Subject: Locking clamp pliers for roofing sheet

We supply roofers and sheet metal workers. They need locking hand pliers with wide flat jaws, to squeeze, fold and hold edges and seams in 0.6 mm sheet without denting it. We expect to sell 8,000 a year.

The jaws should take at least 140 mm of edge at one bite and work right up to an upstand at either end. In some corners a bead starts 6 mm behind the fold line and reaches 10 mm out from the upstand. One end of the jaws must get past it.

The pliers must lock on anything from a single sheet to a 25 mm pack. On one to four layers the faces should lie parallel within 0.5 mm over their depth. The everyday job is a three-layer seam. That needs 4 kN, centred on the jaws' depth, from no more than 300 N of hand force. The tool must then hold by itself while the roofer swings it or lets go. It must come free at full force with a finger push of 100 N at most, in the same hand, and open by itself.

Gloved hands have to reach round it, so the open handles may span 120 mm at mid-grip. Shut, at any setting, it has to fit a 280 mm tray. It hangs on a belt all day, so please aim for 0.75 kg. It will be rained on.

A hand-tool maker with its own presses and forge will build it. Its press can't form undercuts and doesn't take chrome-alloy sheet.

---

## What 4 kN asks of a hand

The tray allows 280 mm. With about 65 mm of that in front of the pivot, the hand's centre can sit 180 mm behind it at best. The middle of the jaws' depth is about 52 mm in front. Plain pliers then give 300 × 180 / 52 = 1.04 kN, a quarter of what is needed. The tool needs leverage that rises as it shuts, and a lock.

| Choice | Option | Verdict |
|---|---|---|
| Force and lock | Lever with ratchet | Holds, but still gives only about 1 kN |
| | Screw clamp | Gives 4 kN, but an M10 screw needs 17 turns for 25 mm, at every bite |
| | **Over-centre toggle** | Multiplies force near the straight line and holds itself beyond it |
| Jaw guidance | Sliding parallel jaw | Flat at every gap, but 4 kN at 52 mm puts 6.9 kN on each end of a 30 mm guide, and adds mass |
| | **One pivot** | Light and stiff, but parallel at one gap only |
| Wide jaws | Forged in one piece | The jaw's profile wants dies parted down its middle, the wide plate wants them parted along its face |
| | **Plate welded to a narrow forged jaw** | Each piece gets the process that suits it |

## Linkage and loads

Places are (x, z) from the main rivet, x to the rear. The moving jaw is a bell crank. Its heel rivet is at (-3, -38), the knee at (27.5, -25.4), and the link's round tail at (98, 0), against an adjusting screw. Locked, the knee stands 1 mm past the line from heel to tail, so the work's reaction holds the toggle shut.

The thrust line passes 34.5 mm from the main rivet. The toggle therefore carries 4,000 × 51.7 / 34.5 = 6.0 kN. Adding jaw load and thrust as vectors gives 7.2 kN on the main rivet. The screw takes 5.6 kN along its axis, and the fixed handle's back takes 2.1 kN upward.

Take the full load as already present 6.5° short of straight. The link's line then passes 3.7 mm from the heel rivet, and a hand 125 mm behind the heel needs 6,000 × 3.7 / 125 = 178 N before friction. Friction at a coefficient of 0.15 adds about 88 N. With the hand only 110 mm behind the heel the two would make 302 N, so both handles run 15 mm further back than that hand would need.

## Getting flat on a seam and into a corner

The plates tilt 20° down toward the front. That points their faces almost at the main rivet (1.3 mm off), so they part square to the sheet and don't wipe it.

The lower plate falls away 1.5° to the rear. Shut on nothing, the front edges are 0.1 mm apart and the rear edges 0.9 mm. The faces become parallel at a 1.9 mm gap, close to three 0.6 mm sheets.

Each plate is 160 mm wide in front, 82 mm behind and 32 mm deep. One flank is straight, the other hollowed to a 70 mm radius. At 10 mm in from the tip, the hollow end is 4.9 mm deep and passes the bead. The straight end, at 8.8 mm, would not.

Thickness is 6.2 mm. With 4 kN spread along the front edge, each half bends the root with 25 × 77.5² / 2 = 75 N·m, or 366 MPa. A 4 mm plate would spring 3.7 times as far at the tips.

## Setting the thickness and keeping the link in line

The M10 × 1.5 screw moves the link's tail. Eleven turns out give a locked gap of 28 mm at the front edges, and three turns in take up spring and wear. Its 3° lead angle locks itself.

The tail must stay on the screw's axis when the handle is pulled wide. Rims rolled in over ears on the link would be an undercut. Instead, a 4 × 10 spring pin through the tail runs in a slit tube that continues the screw's collar. The 4.76 mm link passes the 5.2 mm slit and bears directly on the handle's back.

## Letting go with one finger

Locked, the link's sole rests on the release lever with 6,000 × 1 / 38 = 158 N. The lever's pin is 14.5 mm behind that contact and the finger about 95 mm behind the pin, so 24 N would lift it without friction. The sole is round and rolls toward the lever's nose: a short arm breaks the lock, a longer one throws it clear.

A toe on the link stops the opening at 42° of toggle, which limits the hand's reach.

## Materials and processes at 8,000 a year

This volume pays for press, forging and heading dies.

| Piece | Material | Process and what it asks |
|---|---|---|
| Fixed handle | C45, 1.9 mm | Pressed channel: one thickness, round corners, holes pierced after forming |
| Moving handle, release lever | C45, 1.52 mm | The same, with gentle changes of width |
| Fixed and moving jaw | 42CrMo4 | Drop forged flat, 7° draft; fitted faces milled |
| Two jaw plates | C45 | One laser-cut outline; milled after welding, ground after hardening |
| Collar | S355 | Turned and slit; tapped after welding |
| Toggle link | C45, 4.76 mm | Blanked, holes drilled and reamed, hardened |
| Adjusting screw | 23MnB4 | Cold headed, thread rolled, ribs hobbed, hardened |
| Main rivet, two toggle rivets, lever pin | 23MnB4 | Cold headed with a shoulder, so setting doesn't pinch the joint |
| Extension spring | Spring steel, 1 mm wire | Coiled and hooked |

The press rules out chrome-alloy sheet, hence C45 for the channels. All but the extension spring and the spring pin are nickel plated against rain. Bought parts are the spring pin (ISO 8752) and welding wire.

## Order of assembly

1. Braze the fixed jaw's tang into the fixed handle, weld in the collar, and weld a plate to each jaw.
2. Mill the gripping faces and tap the collar. Harden each weldment as one, grind and plate.
3. Press the pin into the link and slide its tail back into the collar's tube.
4. Hook the spring on the handle's tab and the jaw's ear, then set the main rivet.
5. Pin the release lever into the moving handle, and rivet that to jaw and link.
6. Run in the screw, oil, and try the lock on a gauge strip.

## Check against the brief

| Target | Verdict |
|---|---|
| 140 mm bite, up to an upstand | Met: 160 mm, and nothing behind is wider |
| Past the bead | Met at the hollow end: 4.9 mm against 6 |
| Locks from one sheet to 25 mm | Gap met at the front edges: 0.1 to 28 mm. Grip on a 25 mm pack is **missed**: only about 8 mm of it goes in, between faces about 22° apart, and it slides out where friction is below tan 11° = 0.19, as it can be on wet sheet. The lower plate must swing on a cross pin to lie flat on the work, with a stop at its single-sheet position, or an edge under its front half alone would tip it. The jaws must open further, as flat faces stand only about 21 mm apart at eleven turns. A 25 mm pack must then reach over the pin, at least 67.7 - 51.7 × cos 29° = 22 mm in; strength and added mass have to be worked out |
| Parallel within 0.5 mm, one to four layers | To be tested on two to four layers: 0.47 mm at worst by geometry, which leaves almost nothing for tolerances; **missed** on a single sheet, 0.6 mm, which the swinging plate has to cure |
| 4 kN on the three-layer seam | To be tested by proof load. Spread evenly along the plates' 160 mm, it would spring each plate's tips by about 25 × 77.5⁴ / (8 × 210,000 × 636) = 0.84 mm, so the squeeze left at the ends has to be worked out first |
| 300 N hand force | To be tested: 178 N plus about 88 N of friction makes 266 N |
| Holds by itself | To be tested: 1 mm past centre |
| 100 N release | To be tested: about 63 N estimated with oiled pivots |
| Opens by itself | To be tested: spring pull estimated at 14 to 29 N |
| 120 mm span | Met as drawn: about 116 mm |
| 280 mm tray | Met as drawn: 245 mm, or 261 mm with the screw 11 turns out. To be measured once the jaws open further: about 5 mm more screw travel brings that to about 266 mm. **Missed** from 24 turns out, at 244 + 24 × 1.5 = 280 mm, until the screw has a stop |
| 0.75 kg | **Missed**: about 0.94 kg |
| No dents | To be tested, above all on a single sheet, which the front edges meet first. The plates' gripping edges are drawn sharp and must be rounded |
| Rain | Plating to be tested. **Missed** by the extension spring and spring pin, which are only oiled and will rust: both must become stainless, and the spring's pull be worked out again |

The plates are 0.36 kg of the mass. At 4 mm thick they would save 0.13 kg, still miss the target and spring far more, so I keep the stiffness.

Other weak spots:

- The toggle rivets' small ends bear on the moving handle at 3,000 / (6 × 1.52) = 329 MPa. These soft rivets will wear first, and how many bites they last has to be worked out before release.
- A single sheet loads only the front edges, 67.7 mm from the pivot. There the same 6 kN thrust gives 3.1 kN.
- Set for thin seams, the jaws open only 10 mm.
- Nothing stops the screw from being run right out. It needs an outer stop just beyond the new opening, which isn't in the model yet.

The model that follows still has the fixed lower plate, the smaller opening, the screw without an outer stop, the sharp gripping edges and the oiled spring and pin, and the pliers can't be released until all are changed and tried. These changes add to the 0.94 kg: can your roofers carry that, or somewhat more, instead of 0.75 kg?

design.py (build123d, millimetres) builds the pieces and their assembly, and ends with product, the parts list, where each made piece names the folder of its shop programs. Its other words: bodies: what moves as one, the first standing still; joins: how the copies of a body hold; joints: a tree, each at 0 in the pose drawn; after: joints that move first; holds_by: the pair that keeps a setting, or hand, or load; flexible: thin and springy; stops: copies that meet at the end of a range; loops: pins that close a linkage; followers: pushed along until they touch; springs: their two ends; order: each copy with the way it comes from, and how far; show: about six seconds of the product at work; stands: false if it is held, hung or bolted down; set: formed after fitting; yearly: how many are made in a year; spec: the ratings, loads, sizes and flows of such a product.

FILE: design.py
"""Locking seaming pliers, shut and locked. Frame and linkage are drawn about the main rivet, with the screw along x."""
import math
from functools import cache

from build123d import *


# Linkage; places are (x, z). The knee rivet stops past the line from the heel rivet to the link's tail, which locks the tool.
MAIN = (0, 0)
HEEL, TAIL, LEVER_PIN = (-3, -38), (98, 0), (80, -26)
TOGGLE_ARM, PAST_CENTRE = 33, 1
OPEN_ANGLE, RELEASE_ANGLE, TURNS_IN, TURNS_OUT = 42, 14.5, 3, 11
THRUST = (Vector(TAIL) - Vector(HEEL)).normalized()
KNEE = tuple(Vector(HEEL) + THRUST * TOGGLE_ARM + THRUST.rotate(Axis.Z, 90) * PAST_CENTRE)[:2]

# Jaw plates; their x runs rearward from the middle of the rear edge
PLATE_FRONT, PLATE_REAR, PLATE_DEPTH, PLATE_T = 160, 82, 32, 6.2
PLATE_HOLLOW_R, PLATE_CORNER_R, PLATE_TILT, PLATE_GAP = 70, 1, 20, 0.1
PLATE_LAND = 0.8  # a sharper tip would burn away
# The lower plate falls away to the rear: the front edges meet first, and the faces are parallel on a seam of three 0.6 sheets
PLATE_RELIEF = 1.5
BITE = Pos(-34, 0, -11) * Rot(0, -PLATE_TILT, 0)
FACES = {1: BITE, -1: BITE * Pos(-PLATE_DEPTH, 0, -PLATE_GAP) * Rot(0, PLATE_RELIEF, 0) * Pos(PLATE_DEPTH, 0, 0)}


def seat(up):
    """The plane on which the upper (1) or lower (-1) jaw meets its plate, facing the jaw."""
    return Plane(FACES[up] * Rot(90 - 90 * up, 0, 0)).offset(PLATE_T)


def on_seat(up, x, height):
    place = seat(up).from_local_coords((x, 0, height))
    return place.X, place.Z


def ease(rows, x, column=1):
    """A size that runs smoothly from one row (x, size, ...) to the next."""
    x = min(max(x, rows[0][0]), rows[-1][0])
    for a, b in zip(rows, rows[1:]):
        if x <= b[0]:
            f = (x - a[0]) / (b[0] - a[0])
            return a[column] + (b[column] - a[column]) * f * f * (3 - 2 * f)


# A channel has widths (x, width, corner radius), a back (x, z) and a side outline.
# An outline is arcs (centre x, centre z, radius), anticlockwise and joined by tangents; a negative radius is hollow.

# Fixed handle
HEAD_X, TAIL_X, HEAD_W, SWELL_W, GRIP_W = -31.5, 142, 12.5, 20, 17.5
FIXED_T, HEAD_TOP, HEAD_R = 1.9, 14.5, 4.75
FIXED_WIDTHS = [(8, HEAD_W, HEAD_R), (50, SWELL_W, 7.5), (78, GRIP_W, 6.25)]
FIXED_BACK = [(-6, HEAD_TOP), (78, GRIP_W / 2)]
FIXED_SIDE = [(HEAD_X, 20, 0), (HEAD_X + 10, -3, 10), (2, 27, 40), (110, -107.5, -100), (TAIL_X - 2, -5.5, 2), (TAIL_X, 20, 0)]
TAB_X, TAB_W, WINDOW_X, WINDOW_D = 51, 5, 61, 7
TAB_SINK, TAB_R, TAB_ANGLE, TAB_LEG = 0.1, 3, 45, 6

# Moving handle, and the release lever that lies in it and ends in a shallow spoon for the finger
MOVING_W, MOVING_END, SPOON_W, LEVER_END = 19, 161, 15, 179
MOVING_T, FORK_W, WAIST_W, LEVER_W, EYE_R, LEVER_NOSE = 1.52, 8.2, 16, 12.5, 7.5, 51
MOVING_WIDTHS = [(33, FORK_W, 3.8), (LEVER_NOSE - 1, WAIST_W, 5), (84, WAIST_W, 5), (110, MOVING_W, 6.5)]
MOVING_BACK = [(-22, -53), (48, -36.5), (200, -57)]
MOVING_SIDE = [(*HEEL, EYE_R), (0, -56, 0), (MOVING_END, -56, 0), (MOVING_END - 5, -45, 5), (75, -80, 60), (52, 18, -40), (*KNEE, EYE_R)]
LEVER_WIDTHS = [(88, LEVER_W, 3.8), (130, SPOON_W, 4.6)]
LEVER_FLOOR = ease(MOVING_BACK, LEVER_NOSE) + 2 * MOVING_T
LEVER_BACK = [(70, LEVER_FLOOR - MOVING_T), (135, -30.1), (230, -33.5)]
LEVER_SIDE = [(LEVER_NOSE, -46, 0), (LEVER_END, -46, 0), (LEVER_END - 4, -31.5, 4), (142, 73, -100),
              (LEVER_PIN[0], -35, 15), (LEVER_NOSE + 3, -29, 3)]

CHANNELS = {"fixed": (FIXED_WIDTHS, FIXED_BACK, FIXED_SIDE, FIXED_T, 1),
            "moving": (MOVING_WIDTHS, MOVING_BACK, MOVING_SIDE, MOVING_T, -1),
            "lever": (LEVER_WIDTHS, LEVER_BACK, LEVER_SIDE, MOVING_T, -1)}

DRAFT, JAW_EDGE_R, NOSE_X, NOSE_R, NOSE_W = 7, 2, -28.5, 3, 5
JAW_PLAY, FLANK_STOCK, SEAT_STOCK, EAR, EAR_R, EAR_HOLE = 0.05, 1, 2.4, (6, -20), 4.5, 4
FLANK_X, LUG_T, LUG_X, LUG_Z, LUG_CORNER_R = -26, 4.8, -13, -14, 9
JAW_T = HEAD_W - 2 * (FIXED_T + JAW_PLAY)
RAW_JAW_T, PAD = JAW_T + 2 * FLANK_STOCK, NOSE_R - SEAT_STOCK
NOSE_TAPER = math.degrees(math.atan((RAW_JAW_T - NOSE_W) / 2 / PLATE_DEPTH))
# The fixed jaw's tang fills the channel's head, with its shoulder against the channel's end
TANG_TOP, TANG_R = HEAD_TOP - FIXED_T - JAW_PLAY, HEAD_R - FIXED_T - JAW_PLAY
FIXED_JAW = [(*on_seat(1, NOSE_X, PAD), NOSE_R), (*on_seat(1, 4, -SEAT_STOCK - 5), -5), (-18, -5, 6.5), (-13, 10, 4), (-28, -14, 28)]
MOVING_JAW = [(*on_seat(-1, NOSE_X, PAD), NOSE_R), (-44, -9, 25), (-22, -43, -11), (*HEEL, EYE_R), (7, -28, -3), (*EAR, EAR_R),
              (9, -11, -4), (*MAIN, EYE_R), (-18, -5, -9), (*on_seat(-1, 3, PAD), NOSE_R)]

# The fillet weld on each side of each jaw
BEAD_X, BEAD_LEG, BEAD_END_LEG, RIPPLE, RIPPLES = -15.5, 6.5, 4.5, 3, 8

# Toggle link. Its toe ends the opening. Its round tail bears on the screw's end and on the flat of the fixed handle's back.
# Its sole is the lock's stop, and rolls on the lever's nose: a short arm breaks the lock, and a longer one throws it clear.
LINK_T, LINK_PLAY, TOE, SOLE_X, SOLE_R = 4.76, 0.05, (17, -29.4, 3), 65.5, 28
TAIL_R, SOLE_Z = GRIP_W / 2 - FIXED_T - LINK_PLAY, LEVER_FLOOR + LINK_PLAY
LINK_SIDE = [TOE, (*KNEE, EYE_R), (43, -36, -8), (SOLE_X, SOLE_Z + SOLE_R, SOLE_R), (SOLE_X + 5, SOLE_Z + 3.3, 3), (82, -22, -8),
             (*TAIL, TAIL_R), (*KNEE, EYE_R)]
PIN_D, PIN_L, PIN_FREE_D, PIN_WALL, PIN_CHAMFER, PIN_SLOT = 4, 10, 4.4, 0.8, 0.7, 1.4

# Collar and screw, ISO metric M10 x 1.5
THREAD_D, PITCH = 10, 1.5
COLLAR_D, COLLAR_END_D, COLLAR_L, COLLAR_CHAMFER = 17, 16, 19, 1
SPIGOT_D, SPIGOT_L, GUIDE_D, GUIDE_L, GUIDE_SLIT = 13.5, 55, 11, 50, 5.2
KNOB_X, KNOB_L, KNOB_R, NECK_L = 170.5, 7.5, 1.5, 2.5
RIBS, RIB_MODULE, RIB_ANGLE = 30, 0.5, 25  # the knob's straight knurl has a serration's form
TIP_D, TIP_L, TIP_CONE, TIP_CHAMFER = 7.5, 3, 2, 0.5
TIP = (TAIL[0] + TAIL_R, TAIL[1])
KNOB_D, NECK_D, SCREW_L = RIB_MODULE * (RIBS + 2), THREAD_D - 0.65 * PITCH, KNOB_X - TIP[0]

# Shoulder rivets
RIVET_HEAD_D, MAIN_HEAD_H = 10, 2.3
TOGGLE_HEAD_H, MAIN_D, PIVOT_D, RIVET_STEP, PIVOT_PLAY = 1.8, 8, 7, 1, 0.1
LEVER_PIN_D, LEVER_HOLE, LEVER_HEAD_D, LEVER_HEAD_H = 4, 4.1, 6, 1

# Extension spring, hooked in the jaw's ear and over the tab
SPRING_D, SPRING_WIRE, HOOK = 8, 1, (58.5, 7.3)
SPRING_L = math.dist(EAR, HOOK)


def outline(arcs):
    """A face from arcs (centre x, centre z, radius) and the tangents between them."""
    tangents = []
    for (*a, ra), (*b, rb) in zip(arcs, arcs[1:] + arcs[:1]):
        run = Vector(*b) - Vector(*a)
        out = run.normalized().rotate(Axis.Z, -90 - math.degrees(math.asin((rb - ra) / run.length)))
        tangents.append(Edge.make_line(Vector(*a) + out * ra, Vector(*b) + out * rb))
    bends = [Edge.make_tangent_arc(a @ 1, a % 1, b @ 0) for a, b in zip(tangents, tangents[1:] + tangents[:1]) if (a @ 1 - b @ 0).length > 1e-6]
    return Face(Wire(tangents + bends))


@cache
def form(name, inside=False):
    """The body that a channel is pressed to, or the room inside it."""
    widths, back, side, thickness, up = CHANNELS[name]
    box, wall, sections = outline(side).bounding_box(), thickness * inside, []
    rim = (box.min.Y if up > 0 else box.max.Y) - up * (10 + wall)
    for x in range(int(box.min.X) - 8, int(box.max.X) + 12, 4):
        y = ease(widths, x) / 2 - wall * math.hypot(1, (ease(widths, x + 1) - ease(widths, x - 1)) / 4)
        z = ease(back, x) - up * wall * math.hypot(1, (ease(back, x + 1) - ease(back, x - 1)) / 2)
        section = Face(Wire.make_polygon([(x, -y, rim), (x, -y, z), (x, y, z), (x, y, rim)]))
        sections.append(section.fillet_2d(ease(widths, x, 2) - wall, section.vertices().sort_by_distance((x, 0, z))[:2]).outer_wire())
    return Solid.make_loft(sections)


def channel(name):
    with BuildPart() as shell:
        add(form(name))
        add(form(name, True), mode=Mode.SUBTRACT)
        with BuildSketch(Plane.XZ):
            add(outline(CHANNELS[name][2]))
        extrude(amount=SWELL_W, both=True, mode=Mode.INTERSECT)
    return shell.part


def rivet_sizes(pivot):
    """A rivet's shank and tail. Each fits its wall closely, so that both walls share the load; only the pivot has play."""
    return pivot - PIVOT_PLAY, pivot - RIVET_STEP


def cross_holes(places, d, far_d=None):
    """Holes along y; those in the wall at -y may be smaller."""
    with BuildPart() as holes:
        for size, reach in ((d, -SWELL_W), (far_d or d, SWELL_W)):
            with BuildSketch(Plane.XZ):
                with Locations(*places):
                    Circle(size / 2)
            extrude(amount=reach)
    return holes.part


def spring_tab():
    """The strip of the back that is lanced and bent inward."""
    top = ease(FIXED_BACK, TAB_X) - TAB_SINK
    with BuildPart() as tab:
        with BuildSketch(Plane.YZ.offset(TAB_X)):
            with Locations((0, top - FIXED_T / 2)):
                Rectangle(TAB_W, FIXED_T)
        revolve(axis=Axis((TAB_X, 0, top - FIXED_T - TAB_R), (0, 1, 0)), revolution_arc=TAB_ANGLE)
        extrude(tab.faces().sort_by(Axis.X)[-1], TAB_LEG)
    return tab.part


def make_fixed_handle():
    with BuildPart() as handle:
        add(channel("fixed"))
        with BuildSketch():
            with Locations((WINDOW_X, 0)):
                Circle(WINDOW_D / 2)
                Rectangle(WINDOW_X - TAB_X, TAB_W, align=(Align.MAX, Align.CENTER))
        extrude(amount=SWELL_W, mode=Mode.SUBTRACT)
        add(spring_tab())
        add(cross_holes([MAIN], *rivet_sizes(MAIN_D)), mode=Mode.SUBTRACT)
    return handle.part


def make_moving_handle():
    with BuildPart() as handle:
        add(channel("moving"))
        add(cross_holes([HEEL, KNEE], *rivet_sizes(PIVOT_D)), mode=Mode.SUBTRACT)
        add(cross_holes([LEVER_PIN], *rivet_sizes(LEVER_PIN_D)), mode=Mode.SUBTRACT)
    return handle.part


def make_release_lever():
    with BuildPart() as lever:
        add(channel("lever"))
        add(cross_holes([LEVER_PIN], LEVER_HOLE), mode=Mode.SUBTRACT)
    return lever.part


def flank(up, way=1):
    """A place on the seam between a jaw's tapered nose and its plate: x along the seam, y away from the jaw."""
    return seat(up).location * Pos(0, way * RAW_JAW_T / 2, 0) * Rot(0, 0, way * NOSE_TAPER) * Pos(BEAD_X, 0, 0) * Rot(0, 0, 90 - 90 * way)


def forging(side, up):
    """A jaw as it leaves the dies, which part at y = 0."""
    with BuildPart() as jaw:
        extrude(Plane.XZ * outline(side), RAW_JAW_T / 2, taper=DRAFT)
        split(bisect_by=Plane(flank(up, -up) * Rot(90, 0, 0)))
        nose, cheek = jaw.faces().filter_by(lambda face: face.normal_at().Y < -0.9)
        fillet(set(nose.edges()) ^ set(cheek.edges()), JAW_EDGE_R)
        mirror(about=Plane.XZ)
    return jaw.part


def seat_cut(up):
    """The seat ends in a shoulder that locates the plate's rear edge."""
    with BuildPart() as cut:
        with BuildSketch(seat(up)):
            Rectangle(PLATE_DEPTH + 5, 2 * RAW_JAW_T, align=(Align.MAX, Align.CENTER))
        extrude(amount=-PLATE_T)
    return cut.part


def make_fixed_jaw():
    with BuildPart() as jaw:
        add(forging(FIXED_JAW, 1))
        add(seat_cut(1), mode=Mode.SUBTRACT)
        with BuildSketch(Plane.YZ.offset(HEAD_X)):
            Rectangle(SWELL_W, 40)
            with Locations((0, TANG_TOP)):
                RectangleRounded(JAW_T, 40, TANG_R, align=(Align.CENTER, Align.MAX), mode=Mode.SUBTRACT)
        extrude(amount=-HEAD_X, mode=Mode.SUBTRACT)
    return jaw.part


def make_moving_jaw():
    with BuildPart() as jaw:
        add(forging(MOVING_JAW, -1))
        add(seat_cut(-1), mode=Mode.SUBTRACT)
        for way in (1, -1):
            with BuildSketch(Plane.XZ.offset(way * JAW_T / 2)):
                with Locations((FLANK_X, 0)):
                    Rectangle(50, 100, align=(Align.MIN, Align.CENTER))
            with BuildSketch(Plane.XZ.offset(way * LUG_T / 2)):
                with Locations((LUG_X, LUG_Z)):
                    RectangleRounded(50, 50, LUG_CORNER_R, align=(Align.MIN, Align.MAX))
            extrude(amount=way * RAW_JAW_T, mode=Mode.SUBTRACT)
        for place, d in ((MAIN, MAIN_D), (HEEL, PIVOT_D), (EAR, EAR_HOLE)):
            add(cross_holes([place], d), mode=Mode.SUBTRACT)
    return jaw.part


def make_weld_bead():
    """A rippled, slightly full fillet along x, in the corner between y = 0 and z = 0."""
    with BuildPart() as bead:
        with BuildSketch(Plane.XY.offset(-RIPPLE)):
            for k in range(RIPPLES):
                x = RIPPLE * (k - (RIPPLES - 1) / 2)
                leg = ease([(RIPPLE, BEAD_LEG), (RIPPLE * RIPPLES / 2, BEAD_END_LEG)], abs(x))
                add(outline([(x - 1.5 * RIPPLE, -RIPPLE, 0), (x + 1.5 * RIPPLE, -RIPPLE, 0), (x, math.hypot(leg + RIPPLE, RIPPLE) - 2 * RIPPLE, RIPPLE)]))
        revolve(axis=Axis((0, -RIPPLE, -RIPPLE), (1, 0, 0)), revolution_arc=90)
        Box(2 * PLATE_DEPTH, 2 * BEAD_LEG, 2 * BEAD_LEG, align=(Align.CENTER, Align.MIN, Align.MIN), mode=Mode.INTERSECT)
    return bead.part


def jaw_plate():
    """One blank for both plates; they are ground on opposite faces."""
    with BuildPart() as plate:
        with BuildSketch() as blank:
            with BuildLine():
                edge = Polyline((0, -PLATE_REAR / 2), (0, PLATE_REAR / 2), (PLATE_LAND - PLATE_DEPTH, PLATE_FRONT / 2), (-PLATE_DEPTH, PLATE_FRONT / 2),
                                (-PLATE_DEPTH, -PLATE_FRONT / 2), (PLATE_LAND - PLATE_DEPTH, -PLATE_FRONT / 2))
                RadiusArc(edge @ 1, edge @ 0, PLATE_HOLLOW_R)
            make_face()
            fillet(blank.vertices().group_by(Axis.X)[-1], PLATE_CORNER_R)
        extrude(amount=PLATE_T)
    return plate.part


def make_upper_plate():
    return jaw_plate()


def make_lower_plate():
    return jaw_plate()


def make_toggle_link():
    with BuildPart() as link:
        with BuildSketch(Plane.XZ):
            add(outline(LINK_SIDE))
        extrude(amount=LINK_T / 2, both=True)
        add(cross_holes([KNEE], PIVOT_D), mode=Mode.SUBTRACT)
        add(cross_holes([TAIL], PIN_D), mode=Mode.SUBTRACT)
    return link.part


def make_collar():
    with BuildPart() as collar:
        with BuildSketch(Plane.XZ):
            Polygon((0, -SPIGOT_L), (SPIGOT_D / 2, -SPIGOT_L), (SPIGOT_D / 2, 0), (COLLAR_D / 2, 0), (COLLAR_END_D / 2, COLLAR_L - COLLAR_CHAMFER),
                    (COLLAR_END_D / 2 - COLLAR_CHAMFER, COLLAR_L), (0, COLLAR_L), align=None)
        revolve(axis=Axis.Z)
        with Locations((0, 0, COLLAR_L)):
            CounterSinkHole(THREAD_D / 2, GUIDE_D / 2, counter_sink_angle=90)
        with BuildSketch(Plane.XY.offset(-SPIGOT_L)):
            Circle(GUIDE_D / 2)
            Rectangle(COLLAR_D, GUIDE_SLIT)
        extrude(amount=GUIDE_L, mode=Mode.SUBTRACT)
    return collar.part


def make_screw():
    with BuildPart() as screw:
        with Locations((0, 0, SCREW_L + KNOB_L / 2)):
            Cylinder(KNOB_D / 2, KNOB_L)
        fillet(screw.edges().filter_by(GeomType.CIRCLE), KNOB_R)
        with BuildSketch(Plane.XY.offset(SCREW_L)):
            with PolarLocations(RIBS * RIB_MODULE / 2, RIBS, start_angle=180 / RIBS):
                Polygon(*[(depth, way * (math.pi * RIB_MODULE / 4 + depth * math.tan(math.radians(RIB_ANGLE))))
                          for depth, way in ((-1.25 * RIB_MODULE, -1), (RIB_MODULE, -1), (RIB_MODULE, 1), (-1.25 * RIB_MODULE, 1))], align=None)
        extrude(amount=KNOB_L, mode=Mode.SUBTRACT)
        with BuildSketch(Plane.XZ):
            Polygon((0, 0), (TIP_D / 2 - TIP_CHAMFER, 0), (TIP_D / 2, TIP_CHAMFER), (TIP_D / 2, TIP_L), (THREAD_D / 2, TIP_L + TIP_CONE), (THREAD_D / 2, SCREW_L - NECK_L),
                    (NECK_D / 2, SCREW_L - NECK_L), (NECK_D / 2, SCREW_L), (0, SCREW_L), align=None)
        revolve(axis=Axis.Z)
    return screw.part


def rivet(hole, grip, wall, d, h):
    """As set: the made head lies on z = 0, and the shoulder bears on the inside of the far wall."""
    r, tail = (size / 2 for size in rivet_sizes(hole))
    dome = (d * d / 4 + h * h) / (2 * h)
    with BuildPart() as part:
        with BuildSketch(Plane.XZ):
            with BuildLine():
                shank = Polyline((d / 2, 0), (r, 0), (r, wall - grip), (tail, wall - grip), (tail, -grip), (d / 2, -grip))
                RadiusArc(shank @ 1, (0, -grip - h), dome)
                Line((0, -grip - h), (0, h))
                RadiusArc((0, h), shank @ 0, dome)
            make_face()
        revolve(axis=Axis.Z)
    return part.part


def make_main_rivet():
    return rivet(MAIN_D, HEAD_W, FIXED_T, RIVET_HEAD_D, MAIN_HEAD_H)


def make_toggle_rivet():
    return rivet(PIVOT_D, FORK_W, MOVING_T, RIVET_HEAD_D, TOGGLE_HEAD_H)


def make_lever_pin():
    return rivet(LEVER_PIN_D, WAIST_W, MOVING_T, LEVER_HEAD_D, LEVER_HEAD_H)


def make_tail_pin():
    with BuildPart() as pin:
        Cylinder(PIN_FREE_D / 2, PIN_L)
        chamfer(pin.edges().filter_by(GeomType.CIRCLE), PIN_CHAMFER, PIN_WALL / 2)
        Hole(PIN_FREE_D / 2 - PIN_WALL)
        Box(PIN_SLOT, PIN_D, PIN_L, align=(Align.CENTER, Align.MAX, Align.CENTER), mode=Mode.SUBTRACT)
    return pin.part


def make_spring():
    with BuildPart() as spring:
        with BuildSketch():
            Circle(SPRING_D / 2)
            Circle(SPRING_D / 2 - SPRING_WIRE, mode=Mode.SUBTRACT)
        extrude(amount=SPRING_L)
    return spring.part


HEIGHT = -ease(MOVING_BACK, MOVING_END)


def at(place, y=0):
    return [place[0], y, place[1] + HEIGHT]


if __name__ == "__main__":
    frame, across, along = Pos(0, 0, HEIGHT), Rot(-90, 0, 0), Rot(0, 90, 0)
    toggle_rivet, bead = make_toggle_rivet(), make_weld_bead()
    assembly = Compound(children=[
        frame * make_fixed_handle(),  # Fixed handle-1
        frame * Pos(TAIL_X, 0, 0) * along * make_collar(),  # Collar-1
        frame * make_fixed_jaw(),  # Fixed jaw-1
        frame * FACES[1] * make_upper_plate(),  # Upper plate-1
        frame * make_moving_jaw(),  # Moving jaw-1
        frame * FACES[-1] * Pos(0, 0, -PLATE_T) * make_lower_plate(),  # Lower plate-1
        *[frame * flank(up, way) * bead for up in (1, -1) for way in (1, -1)],  # Weld bead
        frame * make_moving_handle(),  # Moving handle-1
        frame * make_release_lever(),  # Release lever-1
        frame * make_toggle_link(),  # Toggle link-1
        Pos(at(TAIL)) * across * make_tail_pin(),  # Tail pin-1
        Pos(at(TIP)) * along * make_screw(),  # Adjusting screw-1
        Pos(at(MAIN, HEAD_W / 2)) * across * make_main_rivet(),  # Main rivet-1
        *[Pos(at(place, FORK_W / 2)) * across * toggle_rivet for place in (HEEL, KNEE)],  # Toggle rivet
        Pos(at(LEVER_PIN, WAIST_W / 2)) * across * make_lever_pin(),  # Lever pin-1
        Plane(at(EAR), x_dir=(0, 1, 0), z_dir=Vector(at(HOOK)) - Vector(at(EAR))).location * make_spring(),  # Spring-1
    ])

Y = [0, 1, 0]
product = {
    "name": "Locking seaming pliers",
    "yearly": 8000,

    "pieces": {
        # The three channels are C45, since the press takes no chrome alloy sheet
        "Fixed handle": {"folder": "fixed_handle", "material": "steel C45", "finish": "bright nickel"},
        "Collar": {"folder": "collar", "material": "structural steel S355", "finish": "bright nickel",
                   "threads": [{"male": False, "d": THREAD_D, "pitch": PITCH, "from": [0, 0, GUIDE_L - SPIGOT_L], "to": [0, 0, COLLAR_L]}]},
        "Fixed jaw": {"folder": "fixed_jaw", "material": "alloy steel 42CrMo4", "finish": "bright nickel"},
        "Moving jaw": {"folder": "moving_jaw", "material": "alloy steel 42CrMo4", "finish": "bright nickel"},
        "Upper plate": {"folder": "upper_plate", "material": "steel C45", "finish": "bright nickel"},
        "Lower plate": {"folder": "lower_plate", "material": "steel C45", "finish": "bright nickel"},
        "Moving handle": {"folder": "moving_handle", "material": "steel C45", "finish": "bright nickel"},
        "Release lever": {"folder": "release_lever", "material": "steel C45", "finish": "bright nickel"},
        "Toggle link": {"folder": "toggle_link", "material": "steel C45", "finish": "bright nickel"},
        "Adjusting screw": {"folder": "screw", "material": "bolt steel 23MnB4", "finish": "bright nickel",
                            "threads": [{"male": True, "d": THREAD_D, "pitch": PITCH, "from": [0, 0, TIP_L + TIP_CONE], "to": [0, 0, SCREW_L - NECK_L]}]},
        "Main rivet": {"folder": "main_rivet", "material": "bolt steel 23MnB4", "finish": "bright nickel", "set": True},
        "Toggle rivet": {"folder": "toggle_rivet", "material": "bolt steel 23MnB4", "finish": "bright nickel", "set": True},
        "Lever pin": {"folder": "lever_pin", "material": "bolt steel 23MnB4", "finish": "bright nickel", "set": True},
        "Tail pin": {"bought": "slotted spring pin ISO 8752 4 x 10, heavy duty, 11.24 kN",
                     "material": "spring steel", "finish": "oiled spring steel", "grams": 0.6, "flexible": True},
        # No part, but the filler wire as the welder lays it; it is hardened and plated with its weldment
        "Weld bead": {"bought": "MAG welding wire ER80S-D2, laid as a fillet", "material": "structural steel S355", "finish": "bright nickel", "grams": 4},
        "Spring": {"folder": "spring", "material": "spring steel", "finish": "oiled spring steel"},
    },
    "bodies": {
        "frame": ["Fixed handle-1", "Collar-1", "Fixed jaw-1", "Upper plate-1", "Weld bead-1", "Weld bead-2", "Main rivet-1"],
        "screw": ["Adjusting screw-1"],
        "jaw": ["Moving jaw-1", "Lower plate-1", "Weld bead-3", "Weld bead-4"],
        "handle": ["Moving handle-1", "Toggle rivet-1", "Toggle rivet-2", "Lever pin-1"],
        "link": ["Toggle link-1", "Tail pin-1"],
        "lever": ["Release lever-1"],
    },
    "joins": [
        # The tang is copper brazed over its flanks and top. The welds are preheated; each weldment is then hardened and plated as one
        ["Fixed jaw-1", "Fixed handle-1", "braze"], ["Collar-1", "Fixed handle-1", "weld"],
        ["Upper plate-1", "Fixed jaw-1", "weld"], ["Lower plate-1", "Moving jaw-1", "weld"],
        ["Weld bead-1", "Upper plate-1", "weld"], ["Weld bead-2", "Upper plate-1", "weld"],
        ["Weld bead-3", "Lower plate-1", "weld"], ["Weld bead-4", "Lower plate-1", "weld"],
        ["Main rivet-1", "Fixed handle-1", "stake"], ["Toggle rivet-1", "Moving handle-1", "stake"], ["Toggle rivet-2", "Moving handle-1", "stake"],
        ["Lever pin-1", "Moving handle-1", "stake"], ["Tail pin-1", "Toggle link-1", "press"],
    ],
    "joints": [
        # Jaw and handle don't turn all round: they follow the toggle and the screw
        {"name": "jaw", "type": "hinge", "on": "frame", "moves": "jaw", "at": at(MAIN), "axis": [0, -1, 0]},
        {"name": "handle", "type": "hinge", "on": "jaw", "moves": "handle", "at": at(HEEL), "axis": Y},
        {"name": "toggle", "type": "hinge", "on": "handle", "moves": "link", "at": at(KNEE), "axis": [0, -1, 0], "range": [0, OPEN_ANGLE], "holds_by": "hand"},
        {"name": "release", "type": "hinge", "on": "handle", "moves": "lever", "at": at(LEVER_PIN), "axis": Y, "range": [0, RELEASE_ANGLE]},
        # The range is the travel of use: inward it takes up spring and wear, and beyond its outer end the screw can be run right out
        {"name": "adjust", "type": "screw", "on": "frame", "moves": "screw", "at": at(TIP), "axis": [1, 0, 0], "pitch": PITCH, "range": [-360 * TURNS_IN, 360 * TURNS_OUT],
         "after": {"toggle": OPEN_ANGLE}, "holds_by": ["Adjusting screw-1", "Collar-1"]},
    ],
    # The collar's guide keeps the link's tail on the screw's axis, and the spring and the work keep it against the screw's end,
    # so that it turns about its own centre. Pulled forward, it slides in the guide until the plates meet, and comes back
    "loops": [{"between": ["screw", "link"], "type": "ball", "at": at(TAIL), "axis": [1, 0, 0]}],
    # The lever's nose stays against the link's sole, so that lever and toggle move together until the lever is home
    "followers": [{"joint": "release", "between": ["Release lever-1", "Toggle link-1"], "toward": 1}],
    "stops": [{"joint": "toggle", "at": 0, "between": ["Toggle link-1", "Release lever-1"]},
              {"joint": "toggle", "at": OPEN_ANGLE, "between": ["Toggle link-1", "Moving handle-1"]},
              {"joint": "release", "at": 0, "between": ["Release lever-1", "Moving handle-1"]},
              {"joint": "release", "at": RELEASE_ANGLE, "between": ["Release lever-1", "Moving handle-1"]}],
    "springs": [{"copy": "Spring-1", "from": ["jaw", at(EAR)], "to": ["frame", at(HOOK)]}],
    "order": [
        {"put": ["Fixed handle-1"]},
        {"put": ["Fixed jaw-1"], "from": [-1, 0, 0], "travel": 30},
        {"put": ["Collar-1"], "from": [1, 0, 0], "travel": 60},
        {"put": ["Upper plate-1"], "from": [0, 0, -1], "travel": 40},
        {"put": ["Weld bead-1", "Weld bead-2"], "from": list(seat(1).z_dir), "travel": 30},
        # The link's ears go in ahead of the collar and slide back into its guide
        {"group": "link", "steps": [{"put": ["Toggle link-1"]}, {"put": ["Tail pin-1"], "from": Y, "travel": 15}]},
        {"put": ["@link"], "path": [[-15, 0, 0], [0, 0, -30]]},
        # The spring goes on the tab, and into the ear as the jaw goes in
        {"put": ["Spring-1"], "from": [-2, 0, -1], "travel": 70},
        {"group": "lower jaw", "steps": [{"put": ["Moving jaw-1"]}, {"put": ["Lower plate-1"], "from": [-1, 0, 1], "travel": 40},
                                         {"put": ["Weld bead-3", "Weld bead-4"], "from": list(seat(-1).z_dir), "travel": 30}]},
        {"put": ["@lower jaw"], "from": [0, 0, -1], "travel": 60},
        {"put": ["Main rivet-1"], "from": Y, "travel": 25},
        {"group": "grip", "steps": [{"put": ["Moving handle-1"]}, {"put": ["Release lever-1"], "from": [0, 0, 1], "travel": 30},
                                    {"put": ["Lever pin-1"], "from": Y, "travel": 25}]},
        {"put": ["@grip"], "from": [0, 0, -1], "travel": 40},
        {"put": ["Toggle rivet-1", "Toggle rivet-2"], "from": Y, "travel": 20},
        {"put": ["Adjusting screw-1"], "from": [1, 0, 0], "travel": 60},
    ],
    "show": [
        {"move": {"toggle": 11}, "seconds": 0.8},
        {"move": {"toggle": OPEN_ANGLE}, "seconds": 0.6},
        {"move": {"adjust": 360 * TURNS_OUT, "toggle": OPEN_ANGLE}, "seconds": 1.6},
        {"move": {"adjust": 0, "toggle": OPEN_ANGLE}, "seconds": 1.6},
        {"move": {"toggle": 0, "adjust": 0}, "seconds": 1.4},
    ],
    "stands": False,
    "spec": {
        "size": [245, PLATE_FRONT, None],
        "loads": [{"on": "Lower plate-1", "newtons": 4450, "way": list(seat(-1).z_dir), "at": at(on_seat(-1, -PLATE_DEPTH / 2, -PLATE_T))},
                  {"joint": "handle", "newtons": 270}, {"joint": "release", "newtons": 120}],
        "work": [{"drive": "toggle", "by": "hand", "out": "jaw", "travel": 8.5}, {"drive": "adjust", "by": "finger", "out": "jaw", "travel": 30}],
    },
}
